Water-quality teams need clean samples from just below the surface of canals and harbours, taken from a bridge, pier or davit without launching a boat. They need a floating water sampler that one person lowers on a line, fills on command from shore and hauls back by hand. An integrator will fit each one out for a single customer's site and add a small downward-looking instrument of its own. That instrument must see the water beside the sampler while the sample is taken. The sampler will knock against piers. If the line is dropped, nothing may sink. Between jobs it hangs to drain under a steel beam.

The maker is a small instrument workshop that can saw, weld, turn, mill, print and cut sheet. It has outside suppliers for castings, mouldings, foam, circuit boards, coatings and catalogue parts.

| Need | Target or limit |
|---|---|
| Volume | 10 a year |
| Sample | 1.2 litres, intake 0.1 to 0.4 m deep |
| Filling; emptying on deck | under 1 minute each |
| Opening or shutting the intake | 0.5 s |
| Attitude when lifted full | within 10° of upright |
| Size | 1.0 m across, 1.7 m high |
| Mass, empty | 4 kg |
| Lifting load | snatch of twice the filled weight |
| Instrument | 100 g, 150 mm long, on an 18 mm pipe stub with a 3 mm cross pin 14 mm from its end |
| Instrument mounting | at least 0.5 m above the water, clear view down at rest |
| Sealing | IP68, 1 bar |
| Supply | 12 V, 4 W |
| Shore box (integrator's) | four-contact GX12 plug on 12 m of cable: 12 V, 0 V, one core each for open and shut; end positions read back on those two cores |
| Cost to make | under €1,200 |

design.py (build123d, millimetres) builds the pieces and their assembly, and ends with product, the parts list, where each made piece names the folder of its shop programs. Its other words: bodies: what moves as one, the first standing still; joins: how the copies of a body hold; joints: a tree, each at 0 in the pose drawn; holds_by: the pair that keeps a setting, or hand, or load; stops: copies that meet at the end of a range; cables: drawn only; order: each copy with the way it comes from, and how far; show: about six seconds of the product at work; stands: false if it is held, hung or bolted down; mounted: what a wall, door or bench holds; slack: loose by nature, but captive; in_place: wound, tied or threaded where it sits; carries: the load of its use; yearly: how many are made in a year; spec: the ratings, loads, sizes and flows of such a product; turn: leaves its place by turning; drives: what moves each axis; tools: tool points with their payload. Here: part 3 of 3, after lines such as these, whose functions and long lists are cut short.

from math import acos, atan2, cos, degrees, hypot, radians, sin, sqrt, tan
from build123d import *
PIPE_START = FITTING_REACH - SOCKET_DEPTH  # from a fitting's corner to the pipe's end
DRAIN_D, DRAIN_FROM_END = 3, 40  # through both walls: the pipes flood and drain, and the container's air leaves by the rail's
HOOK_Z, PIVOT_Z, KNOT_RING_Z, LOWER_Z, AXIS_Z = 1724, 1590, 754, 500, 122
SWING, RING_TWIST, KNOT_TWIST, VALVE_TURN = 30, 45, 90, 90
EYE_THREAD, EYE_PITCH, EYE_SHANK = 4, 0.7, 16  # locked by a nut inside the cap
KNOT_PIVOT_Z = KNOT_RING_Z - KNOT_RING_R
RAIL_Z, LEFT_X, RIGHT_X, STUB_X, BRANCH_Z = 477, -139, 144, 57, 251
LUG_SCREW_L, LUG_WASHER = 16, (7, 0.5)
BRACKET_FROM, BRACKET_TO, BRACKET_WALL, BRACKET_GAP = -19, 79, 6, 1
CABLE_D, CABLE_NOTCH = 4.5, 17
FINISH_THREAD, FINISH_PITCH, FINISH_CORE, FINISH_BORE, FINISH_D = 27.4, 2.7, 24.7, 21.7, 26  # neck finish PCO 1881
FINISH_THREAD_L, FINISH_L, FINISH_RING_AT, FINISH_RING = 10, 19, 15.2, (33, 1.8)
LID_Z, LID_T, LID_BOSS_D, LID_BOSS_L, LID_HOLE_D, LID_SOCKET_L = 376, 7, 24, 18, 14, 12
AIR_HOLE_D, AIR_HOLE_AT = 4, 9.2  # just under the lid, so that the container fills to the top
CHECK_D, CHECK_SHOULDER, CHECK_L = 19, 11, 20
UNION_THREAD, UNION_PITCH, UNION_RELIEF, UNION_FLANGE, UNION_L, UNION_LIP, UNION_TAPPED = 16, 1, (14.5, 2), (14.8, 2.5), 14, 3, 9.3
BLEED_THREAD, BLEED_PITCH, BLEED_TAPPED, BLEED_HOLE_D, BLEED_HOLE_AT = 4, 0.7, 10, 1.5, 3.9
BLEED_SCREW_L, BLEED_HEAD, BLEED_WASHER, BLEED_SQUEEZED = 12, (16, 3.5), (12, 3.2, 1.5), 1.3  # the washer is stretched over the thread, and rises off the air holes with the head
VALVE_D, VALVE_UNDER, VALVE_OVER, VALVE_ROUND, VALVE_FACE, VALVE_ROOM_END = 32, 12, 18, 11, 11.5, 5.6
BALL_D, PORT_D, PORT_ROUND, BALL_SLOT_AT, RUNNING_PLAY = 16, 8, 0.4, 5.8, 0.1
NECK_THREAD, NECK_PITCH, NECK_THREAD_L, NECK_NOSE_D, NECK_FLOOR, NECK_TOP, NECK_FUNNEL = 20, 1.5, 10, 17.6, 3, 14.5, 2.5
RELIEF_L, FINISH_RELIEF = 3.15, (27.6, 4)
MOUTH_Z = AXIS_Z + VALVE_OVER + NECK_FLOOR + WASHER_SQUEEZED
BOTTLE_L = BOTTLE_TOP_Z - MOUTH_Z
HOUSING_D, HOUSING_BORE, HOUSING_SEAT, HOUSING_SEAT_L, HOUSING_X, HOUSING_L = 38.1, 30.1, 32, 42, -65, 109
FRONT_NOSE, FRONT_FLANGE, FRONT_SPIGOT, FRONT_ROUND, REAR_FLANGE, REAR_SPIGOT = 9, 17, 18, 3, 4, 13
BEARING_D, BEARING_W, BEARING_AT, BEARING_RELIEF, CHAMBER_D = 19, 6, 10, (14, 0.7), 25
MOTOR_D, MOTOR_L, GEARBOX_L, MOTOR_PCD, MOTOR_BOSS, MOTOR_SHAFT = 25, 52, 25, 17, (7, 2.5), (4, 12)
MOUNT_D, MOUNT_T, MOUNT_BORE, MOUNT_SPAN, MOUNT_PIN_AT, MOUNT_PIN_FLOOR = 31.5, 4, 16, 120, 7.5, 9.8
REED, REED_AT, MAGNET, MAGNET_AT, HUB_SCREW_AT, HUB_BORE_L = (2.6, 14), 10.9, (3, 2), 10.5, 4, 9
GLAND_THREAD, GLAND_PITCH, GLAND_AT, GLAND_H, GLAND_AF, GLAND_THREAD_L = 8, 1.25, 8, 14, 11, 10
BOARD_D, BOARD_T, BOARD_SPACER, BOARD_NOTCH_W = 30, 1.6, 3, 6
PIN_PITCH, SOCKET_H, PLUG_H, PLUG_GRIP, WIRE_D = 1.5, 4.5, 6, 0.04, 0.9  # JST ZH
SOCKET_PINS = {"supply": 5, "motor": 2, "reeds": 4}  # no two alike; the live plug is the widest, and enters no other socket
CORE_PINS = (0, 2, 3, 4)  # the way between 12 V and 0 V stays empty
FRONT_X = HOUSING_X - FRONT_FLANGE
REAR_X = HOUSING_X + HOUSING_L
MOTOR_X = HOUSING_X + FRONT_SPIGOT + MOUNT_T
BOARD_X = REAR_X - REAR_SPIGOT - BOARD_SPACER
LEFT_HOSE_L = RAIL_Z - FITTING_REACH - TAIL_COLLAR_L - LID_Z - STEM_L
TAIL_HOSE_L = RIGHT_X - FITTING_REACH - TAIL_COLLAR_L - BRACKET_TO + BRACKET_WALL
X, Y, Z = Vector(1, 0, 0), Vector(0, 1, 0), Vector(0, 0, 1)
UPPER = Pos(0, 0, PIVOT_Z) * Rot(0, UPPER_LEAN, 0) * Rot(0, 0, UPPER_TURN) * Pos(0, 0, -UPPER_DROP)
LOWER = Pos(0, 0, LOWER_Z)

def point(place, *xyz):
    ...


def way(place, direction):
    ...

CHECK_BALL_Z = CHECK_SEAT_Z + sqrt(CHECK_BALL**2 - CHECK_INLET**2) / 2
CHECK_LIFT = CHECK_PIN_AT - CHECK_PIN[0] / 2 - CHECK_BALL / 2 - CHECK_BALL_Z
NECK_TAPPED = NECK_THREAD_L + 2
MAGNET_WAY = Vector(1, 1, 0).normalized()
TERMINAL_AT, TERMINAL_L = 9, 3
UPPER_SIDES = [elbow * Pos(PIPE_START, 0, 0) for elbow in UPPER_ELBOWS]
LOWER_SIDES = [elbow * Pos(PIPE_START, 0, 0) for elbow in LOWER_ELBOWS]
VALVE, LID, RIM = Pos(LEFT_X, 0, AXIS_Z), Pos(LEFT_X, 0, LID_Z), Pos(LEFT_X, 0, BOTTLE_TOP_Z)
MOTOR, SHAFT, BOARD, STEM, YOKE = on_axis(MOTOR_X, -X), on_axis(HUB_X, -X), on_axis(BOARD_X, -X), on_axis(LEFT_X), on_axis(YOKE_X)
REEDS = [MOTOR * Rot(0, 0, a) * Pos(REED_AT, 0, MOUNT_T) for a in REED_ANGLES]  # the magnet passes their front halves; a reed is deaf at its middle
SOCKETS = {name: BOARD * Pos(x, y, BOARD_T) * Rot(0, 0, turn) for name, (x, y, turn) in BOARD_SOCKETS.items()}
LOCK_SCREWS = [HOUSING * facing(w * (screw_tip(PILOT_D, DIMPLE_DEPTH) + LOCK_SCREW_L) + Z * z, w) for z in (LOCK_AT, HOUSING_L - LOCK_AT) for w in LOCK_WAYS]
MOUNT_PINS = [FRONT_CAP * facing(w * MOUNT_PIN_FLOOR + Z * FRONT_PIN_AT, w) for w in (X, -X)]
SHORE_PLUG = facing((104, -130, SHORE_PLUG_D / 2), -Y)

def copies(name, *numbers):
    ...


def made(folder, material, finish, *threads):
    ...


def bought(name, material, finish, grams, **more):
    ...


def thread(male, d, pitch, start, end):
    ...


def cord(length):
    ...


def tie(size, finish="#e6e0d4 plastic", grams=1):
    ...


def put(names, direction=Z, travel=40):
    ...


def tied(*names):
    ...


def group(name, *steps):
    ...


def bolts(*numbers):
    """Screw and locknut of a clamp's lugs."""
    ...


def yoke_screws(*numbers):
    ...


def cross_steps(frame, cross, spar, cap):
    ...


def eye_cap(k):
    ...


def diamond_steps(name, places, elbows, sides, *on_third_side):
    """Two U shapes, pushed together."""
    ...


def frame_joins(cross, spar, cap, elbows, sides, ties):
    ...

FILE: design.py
def lead(d, finish, points, first, last, body="lower"):
    points = [Vector(p) for p in points]
    ways = [first, *[((b - a).normalized() + (c - b).normalized()).normalized() for a, b, c in zip(points, points[1:], points[2:])], last]
    return {"d": d, "finish": finish, "through": [[body, list(p), list(w)] for p, w in zip(points, ways)]}


def pin(socket, k):
    return point(SOCKETS[socket], (k - (SOCKET_PINS[socket] - 1) / 2) * PIN_PITCH, 0, PLUG_H)


def service_loop(start, r, end, sense):
    """A turn round the room behind the motor, so that the rear cap comes out with the leads plugged in."""
    first, last = [degrees(atan2(p.Y, p.Z - AXIS_Z)) for p in (start, end)]
    sweep_angle = sense * ((sense * (last - first) - 180) % 360 + 180)
    steps = round(abs(sweep_angle) / 40)
    near, far = MOTOR_L + TERMINAL_L + 3, end.X - MOTOR_X - 3
    return [point(MOTOR * Rot(0, 0, first + sweep_angle * k / steps), r, 0, -near - (far - near) * k / steps) for k in range(1, steps)]


def motor_lead(k, colour):
    side = 2 * k - 1
    start, end = point(MOTOR, 0, side * TERMINAL_AT, -MOTOR_L - TERMINAL_L), pin("motor", k)
    return lead(WIRE_D, f"{colour} plastic", [start, *service_loop(start, TERMINAL_AT, end, -side), end], X, X)


def reed_lead(k):
    """From a reed switch through the mount's notch and along the motor to its plug."""
    place, aside, r, end = REEDS[k // 2], (k % 2 - 0.5) * 1.2, (MOTOR_D + HOUSING_BORE) / 4, pin("reeds", 3 - k)
    straight = [point(place, 0, aside, 0), *[point(place, r - REED_AT, aside, -MOUNT_T - z) for z in (2, MOTOR_L + TERMINAL_L)]]
    cable = lead(WIRE_D, "white plastic", [*straight, *service_loop(straight[-1], r - WIRE_D * (k % 2), end, -1), end], X, X)
    for stop in cable["through"][:3]:
        stop[2] = list(X)
    return cable


def core(k, finish):
    """From the jacket's end in the board's notch round to the supply plug."""
    start, end = point(BOARD, (k - 1.5) * WIRE_D, -GLAND_AT, BOARD_T), pin("supply", CORE_PINS[k])
    turn = Vector(end.X, start.Y, start.Z)
    return {"d": WIRE_D, "finish": finish, "through": [["lower", list(p), list(w)] for p, w in ((start, -X), (turn, -X), ((turn + end) / 2 - X * 3.2, Y), (end, X))]}


FOUR, SIX, EIGHT = range(1, 5), range(1, 7), range(1, 9)
UPPER_SIDE_NAMES = ["Upper side-1", "Upper side-2", "Upper side grey-1", "Upper side-3"]
TOP_CORDS = ["Top cord long-1", "Top cord cross-1", "Top cord long-2", "Top cord cross-2"]
MIDDLE_CORDS = ["Middle cord right-1", "Middle cord left-1", "Middle cord left-1", "Middle cord right-1"]
RED_TIES, ORANGE_TIES = ["Red float inner tie-1", "Red float outer tie-1"], ["Orange float inner tie-1", "Orange float outer tie-1"]
ORANGE_HALVES = ["Orange float left-1", "Orange float right-1"]
HEADERS, PLUGS = [[f"{name} {part}-1" for name in ("Five-way", "Four-way", "Motor")] for part in ("socket", "plug")]
BLACK_PIPE, GREY_PIPE, IVORY, FROSTED = "#252322 plastic", "#6b6b6e plastic", "#ebe4d4 plastic", "#d6cdc8 plastic"
FITTING = "PVC socket {}, JIS K 6743 TS 13"
GEAR_MOTOR = "gear motor 25 mm, 12 V 4 W, spur 150:1, 40 rpm, 0.26 N m"
HOSE = "braided PVC hose 12 x 18, {} long"

CABLE_PATH = [(BOARD_X - BOARD_T, -GLAND_AT, AXIS_Z), (REAR_X, -GLAND_AT, AXIS_Z), (REAR_X + REAR_FLANGE + GLAND_H, -GLAND_AT, AXIS_Z), (BRACKET_TO - 3, -13.5, AXIS_Z), (96, -24, 122), (120, -31, 121),
              (148, -25, 123), (163, 0, 127), (163, 34, 140), (156, 63, 180), (146, 60, 228), (134, 34, 260), (118, 34, 254), (108, 52, 215), (100, 48, 170), (84, 31, 155), (58, 21, 162), (40, 2, 170),
              (56, -19, 168), (84, -19, 162), (102, 2, 148), (110, 24, 126), (115, 26, 89), (122, 22, 52), (127, 10, 18), (121, -10, 6), (103, -35, 4), (99, -70, 4)]
MAIN_CABLE = lead(CABLE_D, "black rubber", [*CABLE_PATH, SHORE_PLUG.position], X, -Y)
MAIN_CABLE["through"][2][2] = list(X)
for stop in MAIN_CABLE["through"][-5:]:
    stop[0] = "line"

product = {
    "name": "Cord-hung twin-frame water sampler",
    # A floating sampler for the top 0.4 m of water, lowered on its line from a bridge, pier or davit; it needs no sinker.
    # It goes in shut. With the inlet 0.1 m under, past the surface film, the valve opens, and the line is paid out as the container fills: 1.2 litres in half a minute.
    # Pipes and orange ball flood, so the payload hangs as a keel, and the lower frame settles on its white floats; the red float keeps the upper frame up if the line is let go.
    # The valve shuts and the rig is hauled out. On deck the bleed screw is eased and the open valve drains the sample.
    "yearly": 10,
    "pieces": {
        "Hook": bought("magnetic ceiling hook, steel, 40 kg", "steel C45", "black paint", 60),
        "Line loop": bought("lowering line: loop of braided UHMWPE cord 1 mm, 1 kN", "cord", "#9c8f7c cloth", 0.3),
        "Top ring": bought("welded round ring 3 x 33, stainless A4", "stainless steel 316", "stainless steel", 6.3),
        "Knot ring": bought("welded round ring 3 x 10, stainless A4", "stainless steel 316", "stainless steel", 2.3),
        "Top cord long": cord(0.8), "Top cord cross": cord(0.8), "Middle cord right": cord(1.5), "Middle cord left": cord(1.5), "Bottom cord": cord(0.5), "Knot": cord(0.1),
        "Safety cord": cord(1.2), "Neck loop": cord(0.2),
        "Link": bought("oval snap link 22 x 1.6, brass, 20 kg", "brass", "brass", 0.9),
        "Eye screw": bought("eye bolt M4 x 16 with collar, eye 6, stainless A4", "stainless steel 316", "stainless steel", 3.6, threads=[thread(True, EYE_THREAD, EYE_PITCH, (0, 0, 0), (0, 0, -EYE_SHANK))]),
        "Eye nut": {"bought": "ISO10511 M4", "material": "stainless steel 316", "finish": "stainless steel"},
        "Cross": bought(FITTING.format("cross"), "PVC", GREY_PIPE, 38),
        "Grey elbow": bought(FITTING.format("elbow"), "PVC", GREY_PIPE, 19),
        "Black elbow": bought(FITTING.format("elbow, impact grade"), "PVC", BLACK_PIPE, 19),
        "Upper spar": made("upper_spar", "PVC", BLACK_PIPE),
        "Upper side": made("upper_side", "PVC", BLACK_PIPE),
        "Upper side grey": made("upper_side", "PVC", GREY_PIPE),
        "Lower spar": made("lower_spar", "PVC", BLACK_PIPE),
        "Lower side": made("lower_side", "PVC", BLACK_PIPE),
        "Rail": made("rail", "PVC", BLACK_PIPE),
        "Right post": made("right_post", "PVC", BLACK_PIPE),
        "Branch": made("branch", "PVC", BLACK_PIPE),
        "Stub post": made("stub_post", "PVC", BLACK_PIPE),
        "Dip tube": made("dip_tube", "PVC", "#d8d2b8 plastic"),
        "Upper cap": made("upper_cap", "PVC", GREY_PIPE),
        "Lower cap": made("lower_cap", "PVC", GREY_PIPE),
        "Red float half": made("red_float_half", "foam", "#cf3516 plastic"),
        "White float": made("white_float", "foam", "#f2ede4 plastic"),
        "Orange float left": made("orange_float_left", "PETG", "#f47412 plastic"),
        "Orange float right": made("orange_float_right", "PETG", "#f47412 plastic"),
        "Corner tie": tie("3.6 x 370", grams=1.4), "Rail tie": tie("3.6 x 200"), "Saddle tie": tie("3.6 x 300"), "Collar tie": tie("2.5 x 100", "black plastic", 0.3),
        "Red float inner tie": tie("3.6 x 550", grams=2.5), "Red float outer tie": tie("3.6 x 550", grams=2.5), "White float tie": tie("4.8 x 300, two end to end", grams=3.6),
        "Orange float inner tie": tie("3.6 x 450", grams=2), "Orange float outer tie": tie("3.6 x 450", grams=2),
        "Socket clamp": made("socket_clamp", "resin", FROSTED),
        "Hook clamp": made("hook_clamp", "resin", IVORY),
        "Tee clamp": made("tee_clamp", "resin", IVORY),
        "Cleat clamp": made("cleat_clamp", "resin", IVORY),
        "Bracket": made("bracket", "resin", FROSTED),
        "Bracket cap": made("bracket_cap", "resin", FROSTED),
        "Rail clip": made("rail_clip", "resin", "white plastic"),
        "Lug screw": bought("pan head screw M3 x 16 with captive washer, ISO 10644, stainless A4", "stainless steel 316", "stainless steel", 1.4,
                            threads=[thread(True, 3, 0.5, (0, 0, 0), (0, 0, LUG_WASHER[1] - LUG_SCREW_L))]),
        "Lug nut": bought("flanged nylon-insert nut M3, stainless A4", "stainless steel 316", "stainless steel", 0.6, threads=[thread(False, 3, 0.5, (0, 0, 0), (0, 0, 3))]),
        "Clamp screw": {"bought": "ISO7045 M3x12", "material": "stainless steel 316", "finish": "stainless steel"},
        "Locknut": {"bought": "ISO10511 M3", "material": "stainless steel 316", "finish": "stainless steel"},
        "Hose tail": made("hose_tail", "PVC", BLACK_PIPE),
        "Brown hose tail": made("hose_tail", "PVC", "#4f3f2a plastic"),
        "Vent hose": bought(HOSE.format(LEFT_HOSE_L), "PVC", "#8d97a6 plastic", 6),
        "Tail hose": bought(HOSE.format(TAIL_HOSE_L), "PVC", "#8d97a6 plastic", 5),
        "Lid stem": made("lid_stem", "PVC", BLACK_PIPE),
        "Lid": made("lid", "PVC", "#c9c684 plastic"),
        "Union nut": made("union_nut", "PVC", BLACK_PIPE, thread(False, UNION_THREAD, UNION_PITCH, (0, 0, 0), (0, 0, UNION_TAPPED))),
        "Bleed boss": made("bleed_boss", "PVC", "#c9c684 plastic"),
        "Bleed screw": bought("knurled thumb screw M4 x 12, low, head 16 x 3.5, stainless A4", "stainless steel 316", "stainless steel", 6.3,
                              threads=[thread(True, BLEED_THREAD, BLEED_PITCH, (0, 0, 0), (0, 0, -BLEED_SCREW_L))]),
        "Bleed washer": bought("flat sealing washer 3.2 x 12 x 1.5, NBR", "rubber NBR", "black rubber", 0.2),
        "Check valve body": made("check_body", "PVC", BLACK_PIPE, thread(True, UNION_THREAD, UNION_PITCH, (0, 0, CHECK_SHOULDER + UNION_RELIEF[1]), (0, 0, CHECK_L))),
        "Check ball": bought("ground valve ball 6 mm, NBR, 70 Shore A", "rubber NBR", "black rubber", 0.15),
        "Check pin": {"bought": "ISO2338 2x18", "material": "stainless steel 316", "finish": "stainless steel"},
        "Dip tube foot": made("dip_foot", "PVC", IVORY),
        "Collar": made("collar", "PETG", "white plastic"),
        "Container": bought("PET drinks bottle 1.5 l, 90 across, neck PCO 1881; base cut off, six holes punched", "PET", "clear", 40,
                            threads=[thread(True, FINISH_THREAD, FINISH_PITCH, (0, 0, 0), (0, 0, FINISH_THREAD_L))]),
        "Neck washer": bought("flat sealing washer for 28 mm bottle caps, 21.7 x 27 x 2, NBR", "rubber NBR", "#c4b468 rubber", 0.5),
        "Valve neck": made("valve_neck", "PVC", "#c4b468 plastic", thread(True, NECK_THREAD, NECK_PITCH, (0, 0, -RELIEF_L), (0, 0, -NECK_THREAD_L)),
                           thread(False, FINISH_THREAD, FINISH_PITCH, (0, 0, NECK_FLOOR + FINISH_RELIEF[1]), (0, 0, NECK_TOP))),
        "Valve seat": made("valve_seat", "PTFE", "white plastic"),
        "Seat O-ring": {"bought": "ORING 11x1.5", "material": "rubber NBR"},
        "Valve body": made("valve_body", "PVC", "#c4b468 plastic", thread(False, NECK_THREAD, NECK_PITCH, (0, 0, VALVE_OVER), (0, 0, VALVE_OVER - NECK_TAPPED))),
        "Valve ball": bought("slotted ball for a DN8 valve, 16 mm, port 8 with rounded edges, stainless 316, lapped", "stainless steel 316", "stainless steel", 10.5),
        "Ball stem": made("ball_stem", "stainless steel 316", "stainless steel"),
        "Stem O-ring": {"bought": "ORING 5x1.5", "material": "rubber NBR"},
        "Stop pin": {"bought": "ISO2338 2.5x12", "material": "stainless steel 316", "finish": "stainless steel"},
        "Bonnet": made("bonnet", "PVC", "#a3b39b plastic"),
        "Yoke": made("yoke", "stainless steel 316", "stainless steel"),
        "Yoke screw": {"bought": "ISO4026 M3x3", "material": "stainless steel 316", "finish": "stainless steel"},
        "Output shaft": made("output_shaft", "stainless steel 316", "stainless steel"),
        "Hub screw": {"bought": "ISO4026 M3x5", "material": "stainless steel 316", "finish": "stainless steel"},
        "Magnet": {"bought": "MAGNET 3x2"},
        "Front cap": made("front_cap", "acetal (POM)", "#9a1c1a plastic"),
        "Shaft O-ring": {"bought": "ORING 6x1.5", "material": "rubber NBR"},
        "Bearing outer ring": {"bought": "BEARING 626", "finish": "stainless steel"},
        "Bearing inner ring": {"bought": "BEARING 626", "finish": "stainless steel"},
        "Cap O-ring": {"bought": "ORING 28x2", "material": "rubber NBR"},
        "Motor mount": made("motor_mount", "PETG", "white plastic"),
        "Mount pin": {"bought": "ISO2338 3x6", "material": "stainless steel 316", "finish": "stainless steel"},
        "Gear motor": bought(GEAR_MOTOR, "steel", "zinc steel", 88, threads=[thread(False, 3, 0.5, (0, y, 0), (0, y, -5)) for y in (MOTOR_PCD / 2, -MOTOR_PCD / 2)]),
        "Gear motor shaft": bought(GEAR_MOTOR, "steel", "steel", 2),
        "Motor screw": {"bought": "ISO10642 M3x8", "material": "stainless steel 316", "finish": "stainless steel"},
        "Reed switch": bought("moulded reed switch 2.6 x 14, normally closed, 0.25 A", "epoxy", "black plastic", 0.2),
        "Housing": made("housing", "aluminium 6061-T6", "#161616 anodised"),
        "Housing screw": {"bought": "ISO4026 M3x4", "material": "stainless steel 316", "finish": "stainless steel"},
        "Rear cap": made("rear_cap", "acetal (POM)", "black plastic"),
        "Cable gland": bought("cable gland M8 x 1.25, cable 3 to 5 mm, nylon, IP68, with face seal", "PA6", "black plastic", 1.6, threads=[thread(True, GLAND_THREAD, GLAND_PITCH, (0, 0, 0), (0, 0, -GLAND_THREAD_L))]),
        "Board spacer": bought("round spacer M2 x 3, bore 2.2, outside 4, nylon", "pa6", "natural white nylon", 0.03),
        "Driver board": made("driver_board", "FR4", "green"),
        "Board screw": {"bought": "ISO7045 M2x10", "material": "stainless steel 316", "finish": "stainless steel"},
        "Five-way socket": bought("JST ZH header B5B-ZR, keyed, 1 A", "PA6", IVORY, 0.18),
        "Five-way plug": bought("JST ZH plug ZHR-5, keyed, 1 A", "PA6", "white plastic", 0.12),
        "Four-way socket": bought("JST ZH header B4B-ZR, keyed, 1 A", "PA6", IVORY, 0.15),

        "Four-way plug": bought("JST ZH plug ZHR-4, keyed, 1 A", "PA6", "white plastic", 0.1),
        "Motor socket": bought("JST ZH header B2B-ZR, keyed, 1 A", "PA6", IVORY, 0.1),
        "Motor plug": bought("JST ZH plug ZHR-2, keyed, 1 A", "PA6", "white plastic", 0.05),
        "Shore plug": bought("GX aviation plug GX12-4, 4 contacts, 5 mm cable, 125 V, 5 A", "zinc alloy, nickel plated", "nickel", 12),
    },
    "bodies": {
        "line": ["Hook-1", "Line loop-1", "Shore plug-1"],
        "upper": ["Top ring-1", *TOP_CORDS, "Cross-1", *copies("Upper spar", *FOUR), *copies("Upper cap", *FOUR), *copies("Grey elbow", *FOUR), *UPPER_SIDE_NAMES, "Socket clamp-1",
                  *copies("Lug screw", 1, 2), *copies("Lug nut", 1, 2), *copies("Corner tie", *FOUR), *copies("Red float half", 1, 2), *RED_TIES, *MIDDLE_CORDS[:2], "Knot ring-1"],
        "lower": ["Knot-1", "Safety cord-1", "Neck loop-1", "Link-5", "Cross-2", *[f"{name}-{k}" for name in ("Bottom cord", "Link", "Eye screw", "Eye nut", "Lower spar", "Lower cap", "Lower side", "Rail tie", "Housing screw", "Yoke screw") for k in FOUR],
                  *copies("Black elbow", *range(1, 8)), *copies("Corner tie", 5, 6, 7, 8), "Grey elbow-5", *ORANGE_HALVES, *ORANGE_TIES, *copies("Collar tie", *SIX),
                  *[f"{name}-{k}" for name in ("Lug screw", "Lug nut") for k in range(3, 10)], *copies("Clamp screw", *EIGHT), *copies("Locknut", *EIGHT),
                  *[f"{name}-{k}" for k in (1, 2) for name in ("White float", "White float tie", "Rail clip", "Cap O-ring", "Mount pin", "Motor screw", "Reed switch", "Board spacer", "Board screw",
                                                              "Saddle tie", "Valve seat", "Seat O-ring", "Shaft O-ring")],
                  *[f"{name}-1" for name in ("Rail", "Right post", "Hook clamp", "Tee clamp", "Branch", "Stub post", "Cleat clamp", "Bracket", "Bracket cap", "Brown hose tail", "Tail hose", "Hose tail",
                                             "Vent hose", "Lid stem", "Union nut", "Lid", "Bleed boss", "Bleed screw", "Bleed washer", "Dip tube", "Dip tube foot", "Check valve body", "Check pin", "Collar", "Container",
                                             "Neck washer", "Valve neck", "Valve body", "Bonnet", "Yoke", "Front cap", "Bearing outer ring", "Motor mount", "Gear motor", "Housing", "Rear cap",
                                             "Cable gland", "Driver board")], *HEADERS, *PLUGS],
        "valve": ["Valve ball-1", "Ball stem-1", "Stem O-ring-1", "Stop pin-1", "Output shaft-1", "Hub screw-1", "Magnet-1", "Bearing inner ring-1", "Gear motor shaft-1"],
        "check ball": ["Check ball-1"],
    },
    "joins": [
        ["Line loop-1", "Hook-1", "linked"],
        *frame_joins("Cross-1", "Upper spar", "Upper cap", copies("Grey elbow", *FOUR), UPPER_SIDE_NAMES, copies("Corner tie", *FOUR)),
        *frame_joins("Cross-2", "Lower spar", "Lower cap", copies("Black elbow", *FOUR), copies("Lower side", *FOUR), copies("Corner tie", 5, 6, 7, 8)),
        *[[name, other, "tie"] for k, name in enumerate(TOP_CORDS) for other in ("Top ring-1", f"Upper cap-{k + 1}")],
        *[[name, f"Upper cap-{k + 1}", "tie"] for k, name in enumerate(MIDDLE_CORDS)],
        *[[name, "Knot ring-1", "tie"] for name in MIDDLE_CORDS[:2]],
        *[join for k in FOUR for join in ([f"Bottom cord-{k}", "Knot-1", "tie"], [f"Bottom cord-{k}", f"Link-{k}", "tie"], [f"Link-{k}", f"Eye screw-{k}", "linked"])],
        *[["Safety cord-1", other, "tie"] for other in ("Cross-2", "Yoke-1", "Link-5")], ["Link-5", "Neck loop-1", "linked"], ["Neck loop-1", "Container-1", "tie"],
        *[[name, half, "tie"] for name in RED_TIES for half in copies("Red float half", 1, 2)],
        *[[name, half, "tie"] for name in ORANGE_TIES for half in ORANGE_HALVES],
        *[[f"White float tie-{k}", other, "tie"] for k in (1, 2) for other in (f"White float-{k}", f"Black elbow-{2 * k}")],
        *[[f"Saddle tie-{k}", other, "tie"] for k in (1, 2) for other in (f"White float-{k}", f"Lower cap-{2 * k}")],
        *[[f"Rail tie-{k}", other, "tie"] for k in FOUR for other in ("Rail-1", "Lower spar-3" if k < 3 else "Lower spar-1")],
        *[[f"Collar tie-{k}", other, "tie"] for k in SIX for other in ("Collar-1", "Container-1")],
        ["Socket clamp-1", "Upper side grey-1", "clamp"], ["Hook clamp-1", "Right post-1", "clamp"], ["Tee clamp-1", "Right post-1", "clamp"], ["Cleat clamp-1", "Stub post-1", "clamp"],
        ["Bracket-1", "Stub post-1", "clamp"], ["Bracket-1", "Housing-1", "clamp"], ["Bracket-1", "Tail hose-1", "clamp"],
        # PVC is solvent-cemented, and the lid is set in food-safe sealant. The rail clips, the check pin, the magnet and the reed switches are set in epoxy,
        # and so are tee clamp and bracket on their posts once the drive is in line. Set screws and motor screws take thread locker, and the valve neck thread sealant.
        *[[f"Rail clip-{k}", other, "glue"] for k, spar in ((1, 3), (2, 1)) for other in ("Rail-1", f"Lower spar-{spar}")],
        *[[f"{a}", f"{b}", "glue"] for a, b in (
            ("Rail-1", "Black elbow-5"), ("Rail-1", "Black elbow-6"), ("Right post-1", "Black elbow-6"), ("Right post-1", "Black elbow-7"), ("Branch-1", "Tee clamp-1"), ("Branch-1", "Grey elbow-5"),
            ("Stub post-1", "Grey elbow-5"), ("Tee clamp-1", "Right post-1"), ("Bracket-1", "Stub post-1"), ("Brown hose tail-1", "Black elbow-7"), ("Hose tail-1", "Black elbow-5"),
            ("Check valve body-1", "Lid-1"), ("Check pin-1", "Check valve body-1"), ("Bleed boss-1", "Lid-1"), ("Dip tube-1", "Lid-1"), ("Dip tube foot-1", "Dip tube-1"), ("Lid-1", "Container-1"), ("Bonnet-1", "Valve body-1"),
            ("Magnet-1", "Output shaft-1"), ("Reed switch-1", "Motor mount-1"), ("Reed switch-2", "Motor mount-1"))],
        ["Tail hose-1", "Brown hose tail-1", "press"], ["Vent hose-1", "Hose tail-1", "press"], ["Vent hose-1", "Lid stem-1", "press"], ["Bleed washer-1", "Bleed screw-1", "press"],
        ["Stop pin-1", "Ball stem-1", "press"], ["Bearing outer ring-1", "Front cap-1", "press"], ["Bearing inner ring-1", "Output shaft-1", "press"],
        *[[name, "Driver board-1", "solder"] for name in HEADERS],
        # The plugs hold by the friction of their contacts and come out by hand
        *[[plug, header, "press"] for plug, header in zip(PLUGS, HEADERS)],
    ],
    "joints": [
        {"name": "ring", "type": "ball", "on": "line", "moves": "upper", "at": [0, 0, PIVOT_Z], "axis": [0, 0, 1], "slack": True, "holds_by": "load",
         "range": {"tilt": [-SWING, SWING], "lean": [-SWING, SWING], "turn": [-RING_TWIST, RING_TWIST]}},
        {"name": "knot", "type": "ball", "on": "upper", "moves": "lower", "at": [0, 0, KNOT_PIVOT_Z], "axis": [0, 0, 1], "slack": True, "holds_by": "load",
         "range": {"tilt": [-SWING, SWING], "lean": [-SWING, SWING], "turn": [-KNOT_TWIST, KNOT_TWIST]}},
        {"name": "valve", "type": "hinge", "on": "lower", "moves": "valve", "at": [FRONT_X + BEARING_AT, 0, AXIS_Z], "axis": [1, 0, 0], "range": [0, VALVE_TURN]},
        {"name": "vent", "type": "slide", "on": "lower", "moves": "check ball", "at": list(point(LID, 0, 0, CHECK_BALL_Z)), "axis": [0, 0, 1], "range": [0, CHECK_LIFT], "holds_by": "load"},
    ],
    "stops": [{"joint": "vent", "at": 0, "between": ["Check ball-1", "Check valve body-1"]}, {"joint": "vent", "at": CHECK_LIFT, "between": ["Check ball-1", "Check pin-1"]},
              *[{"joint": "valve", "at": at, "between": ["Stop pin-1", "Bonnet-1"]} for at in (0, VALVE_TURN)]],
    "drives": [{"joint": "valve", "by": ["Gear motor-1", "Gear motor shaft-1"], "rated": 0.26, "peak": 0.44, "speed": 240, "brake": False}],
    "tools": [{"on": "Container-1", "at": [LEFT_X, 0, MOUTH_Z], "payload_kg": 1.2}],  # the container full to its lid
    # Supply: one rail, 12 V, 0.3 A (0.9 if the board's limit fails), from the shore box (battery, 1 A time-lag fuse, latching stop switch in the plus lead, open-off-shut switch, two lamps), which is left out.
    # Shore plug -> four-core cable, AWG 26 (12 V, 0 V, SHUT, OPEN) -> gland -> J1 of the driver board (pins 1, 3, 4, 5).
    # SHUT and OPEN each pass 360 ohm on the board, which guard the bridge's inputs against the drop in the 0 V core.
    # Gear motor: DRV8871 bridge -> J2 -> red and black lead. Its limit of 0.3 A gives 0.44 N m, and 1.3 W in the 14 ohm winding, which a jammed motor bears for good.
    # Reed switches, normally closed: J3 -> two white leads each; the open one (pins 1, 2) lies in the OPEN core, the shut one (pins 3, 4) in the SHUT core.
    # Both inputs of the bridge rest high, which brakes the motor. The shore switch grounds one core and the motor runs, until that reed opens or its lead breaks;
    # the stop pin keeps the magnet from passing the reed. A core stands at 12 V when its reed is open and under 4 V when not, which lights the shore box's lamp for that end.
    "cables": [
        MAIN_CABLE,
        *[core(k, f"{colour} plastic") for k, colour in enumerate(("red", "black", "green", "yellow"))],
        motor_lead(0, "red"), motor_lead(1, "black"),
        *[reed_lead(k) for k in range(4)],
    ],
    "order": [
        *diamond_steps("upper diamond", UPPER_SIDES, copies("Grey elbow", *FOUR), UPPER_SIDE_NAMES, put("Socket clamp-1", way(UPPER_SIDES[2], X), 300), *bolts(1, 2)),
        group("upper frame", *cross_steps(UPPER, "Cross-1", "Upper spar", "Upper cap"), put("Red float half-1", way(UPPER, Z)), put("Red float half-2", way(UPPER, -Z)), *tied(*RED_TIES),
              put("@upper diamond", way(UPPER, -Z), 100), *tied(*copies("Corner tie", *FOUR))),
        group("shaft", put("Output shaft-1"), put("Magnet-1", way(SHAFT, MAGNET_WAY), 10)),
        group("board", put("Driver board-1"), put(HEADERS, -X, 10)),
        group("motor", put("Motor mount-1"), put("Reed switch-1", way(REEDS[0], X), 10), put("Reed switch-2", way(REEDS[1], X), 10), put(["Gear motor-1", "Gear motor shaft-1"], X),
              put(copies("Motor screw", 1, 2), -X), put("@shaft", -X), put("Hub screw-1", Y, 20)),
        group("front cap", put("Front cap-1"), put("Shaft O-ring-1", X), put("Shaft O-ring-2", X), put(["Bearing outer ring-1", "Bearing inner ring-1"], X), put("Cap O-ring-1", X)),
        group("rear cap", put("Rear cap-1"), put("Cap O-ring-2", -X), put("Cable gland-1", X), put(copies("Board spacer", 1, 2), -X), put("@board", -X), put(copies("Board screw", 1, 2), -X),
              # The plugs of motor and reeds go in later, on their service loops, with the cap held just behind the housing
              put(PLUGS, -X, 10)),
        group("drive", put("@motor"), put("@front cap", -X, 60), *[put(f"Mount pin-{k + 1}", way(place, Z), 15) for k, place in enumerate(MOUNT_PINS)], put("Housing-1", X, 120),
              put("@rear cap", X), *[put(f"Housing screw-{k + 1}", way(place, Z), 10) for k, place in enumerate(LOCK_SCREWS)]),
        group("check valve", put("Check valve body-1"), put("Check ball-1"), put("Check pin-1", X, 25)),
        group("bleed screw", put("Bleed screw-1"), put("Bleed washer-1", -Z, 20)),
        group("lid", put("Lid-1"), put("Bleed boss-1"), put("@bleed screw"), put("@check valve"), put("Dip tube-1", -Z), put("Dip tube foot-1", -Z)),
        group("container", put("Container-1"), put("@lid", Z, 140), put("Collar-1", Z, 60), *tied(*copies("Collar tie", *SIX))),
        group("lower seat", put("Valve seat-1"), put("Seat O-ring-1", -Z, 10)),
        group("upper seat", put("Valve seat-2"), put("Seat O-ring-2", Z, 10)),
        group("neck", put("Valve neck-1"), put("@upper seat", -Z, 10), put("Neck washer-1", Z, 20)),
        group("stem", put("Ball stem-1"), put("Stem O-ring-1", -X, 20), put("Stop pin-1", Y, 15)),
        group("valve", put("Valve body-1"), put("Bonnet-1", X), put("@lower seat"), put("Valve ball-1"), put("@stem", X, 50), put("@neck"), put("Yoke-1", X), *yoke_screws(1, 2)),
        group("sampler", put("@drive"), put("@valve", -X), *yoke_screws(3, 4), put("@container")),
        group("hanger", put("Lid stem-1"), put("Union nut-1"), put("Vent hose-1"), put("Hose tail-1")),
        group("arm", put("Tee clamp-1"), put("Branch-1", -X), put("Grey elbow-5", -X), put("Stub post-1", -Z), put("Cleat clamp-1", -Z, 70), *bolts(7, 8), put("Bracket-1", -Z), *bolts(9)),
        group("foot", put("Black elbow-7"), put("Brown hose tail-1", -X), put("Tail hose-1", -X)),
        group("payload", put("Rail-1"), put("Black elbow-5", -X), put("Black elbow-6", X), put("Right post-1", -Z), put("Hook clamp-1", -Z, 220), *bolts(3, 4), put("@arm", -Z, 150), *bolts(5, 6),
              put("Orange float left-1", -Z, 150), put("Orange float right-1", X, 70), *tied(*ORANGE_TIES),
              put("@foot", -Z), put("@hanger", -Z), put("@sampler", -Z, 60), put("Bracket cap-1", -Z), put(copies("Locknut", *EIGHT), -Z, 15), put(copies("Clamp screw", *EIGHT), Z, 15)),
        *diamond_steps("lower diamond", LOWER_SIDES, copies("Black elbow", *FOUR), copies("Lower side", *FOUR)),
        *[eye_cap(k) for k in FOUR],
        *cross_steps(LOWER, "Cross-2", "Lower spar", "@eye cap"),
        put("@lower diamond"), *tied(*copies("Corner tie", 5, 6, 7, 8)),
        put(copies("Rail clip", 1, 2), -Z), put("@payload", -Z), *tied(*copies("Rail tie", *FOUR)),
        *[{"put": [f"Link-{k}"], "in_place": "opened"} for k in FOUR], *tied(*copies("Bottom cord", *FOUR)),
        *tied("Neck loop-1"), {"put": ["Link-5"], "in_place": "opened"}, *tied("Safety cord-1"),
        put(copies("White float", 1, 2), -Z, 100), *tied(*copies("Saddle tie", 1, 2), *copies("White float tie", 1, 2)),
        # The ends of the middle cords are knotted inside the upper caps before these are cemented
        put("Knot ring-1"), *tied("Knot-1"), put("@upper frame"), *tied(*MIDDLE_CORDS[:2]), put("Top ring-1"), *tied(*TOP_CORDS),
        put("Hook-1"), *tied("Line loop-1"), put("Shore plug-1", -Y),
    ],
    "show": [
        {"move": {"ring.tilt": 8, "knot.tilt": -16, "ring.turn": 20}, "seconds": 1.2},
        {"move": {"ring.tilt": -6, "knot.tilt": 10, "ring.lean": 8, "knot.lean": -16, "knot.turn": -40}, "seconds": 1.4},
        {"move": {"ring.tilt": 0, "knot.tilt": 0, "ring.lean": 0, "knot.lean": 0, "ring.turn": 0, "knot.turn": 0}, "seconds": 1.2},
        {"move": {"valve": VALVE_TURN}, "seconds": 0.6},
        {"move": {"vent": 3}, "seconds": 0.5},
        {"move": {"vent": 0}, "seconds": 0.5},
        {"move": {"valve": 0}, "seconds": 0.6},
    ],
    "carries": [{"on": ["Container-1"], "newtons": 12}, {"on": copies("Lower side", *FOUR), "newtons": 69}],  # a full container, and a snatch of twice the lower frame's filled weight as it leaves the water
    "stands": False,
    "mounted": ["Hook-1"],
    "spec": {
        "grams": 3000,
        "volts": 12, "watts": 4, "ip": 68,
        "flows": [{"of": "water", "bar": 1, "in": [LEFT_X, 0, AXIS_Z - VALVE_UNDER + 1], "out": [LEFT_X, 0, MOUTH_Z + BOTTLE_L / 3], "open": {"valve": VALVE_TURN}, "shut": {"valve": 0}, "bore": PORT_D - 1},
                  {"of": "air", "bar": 0.02, "in": list(point(LID, LID_BOSS_D / 2 - 1, 0, -AIR_HOLE_AT)), "out": [LEFT_X + PIPE_START + DRAIN_FROM_END, 0, RAIL_Z], "open": {"vent": CHECK_LIFT / 2}, "shut": {"vent": 0}, "bore": 1}],
        "work": [{"drive": "valve", "by": "motor", "out": "valve", "travel": VALVE_TURN, "newtons": 100, "rated": 260}],
    },
}
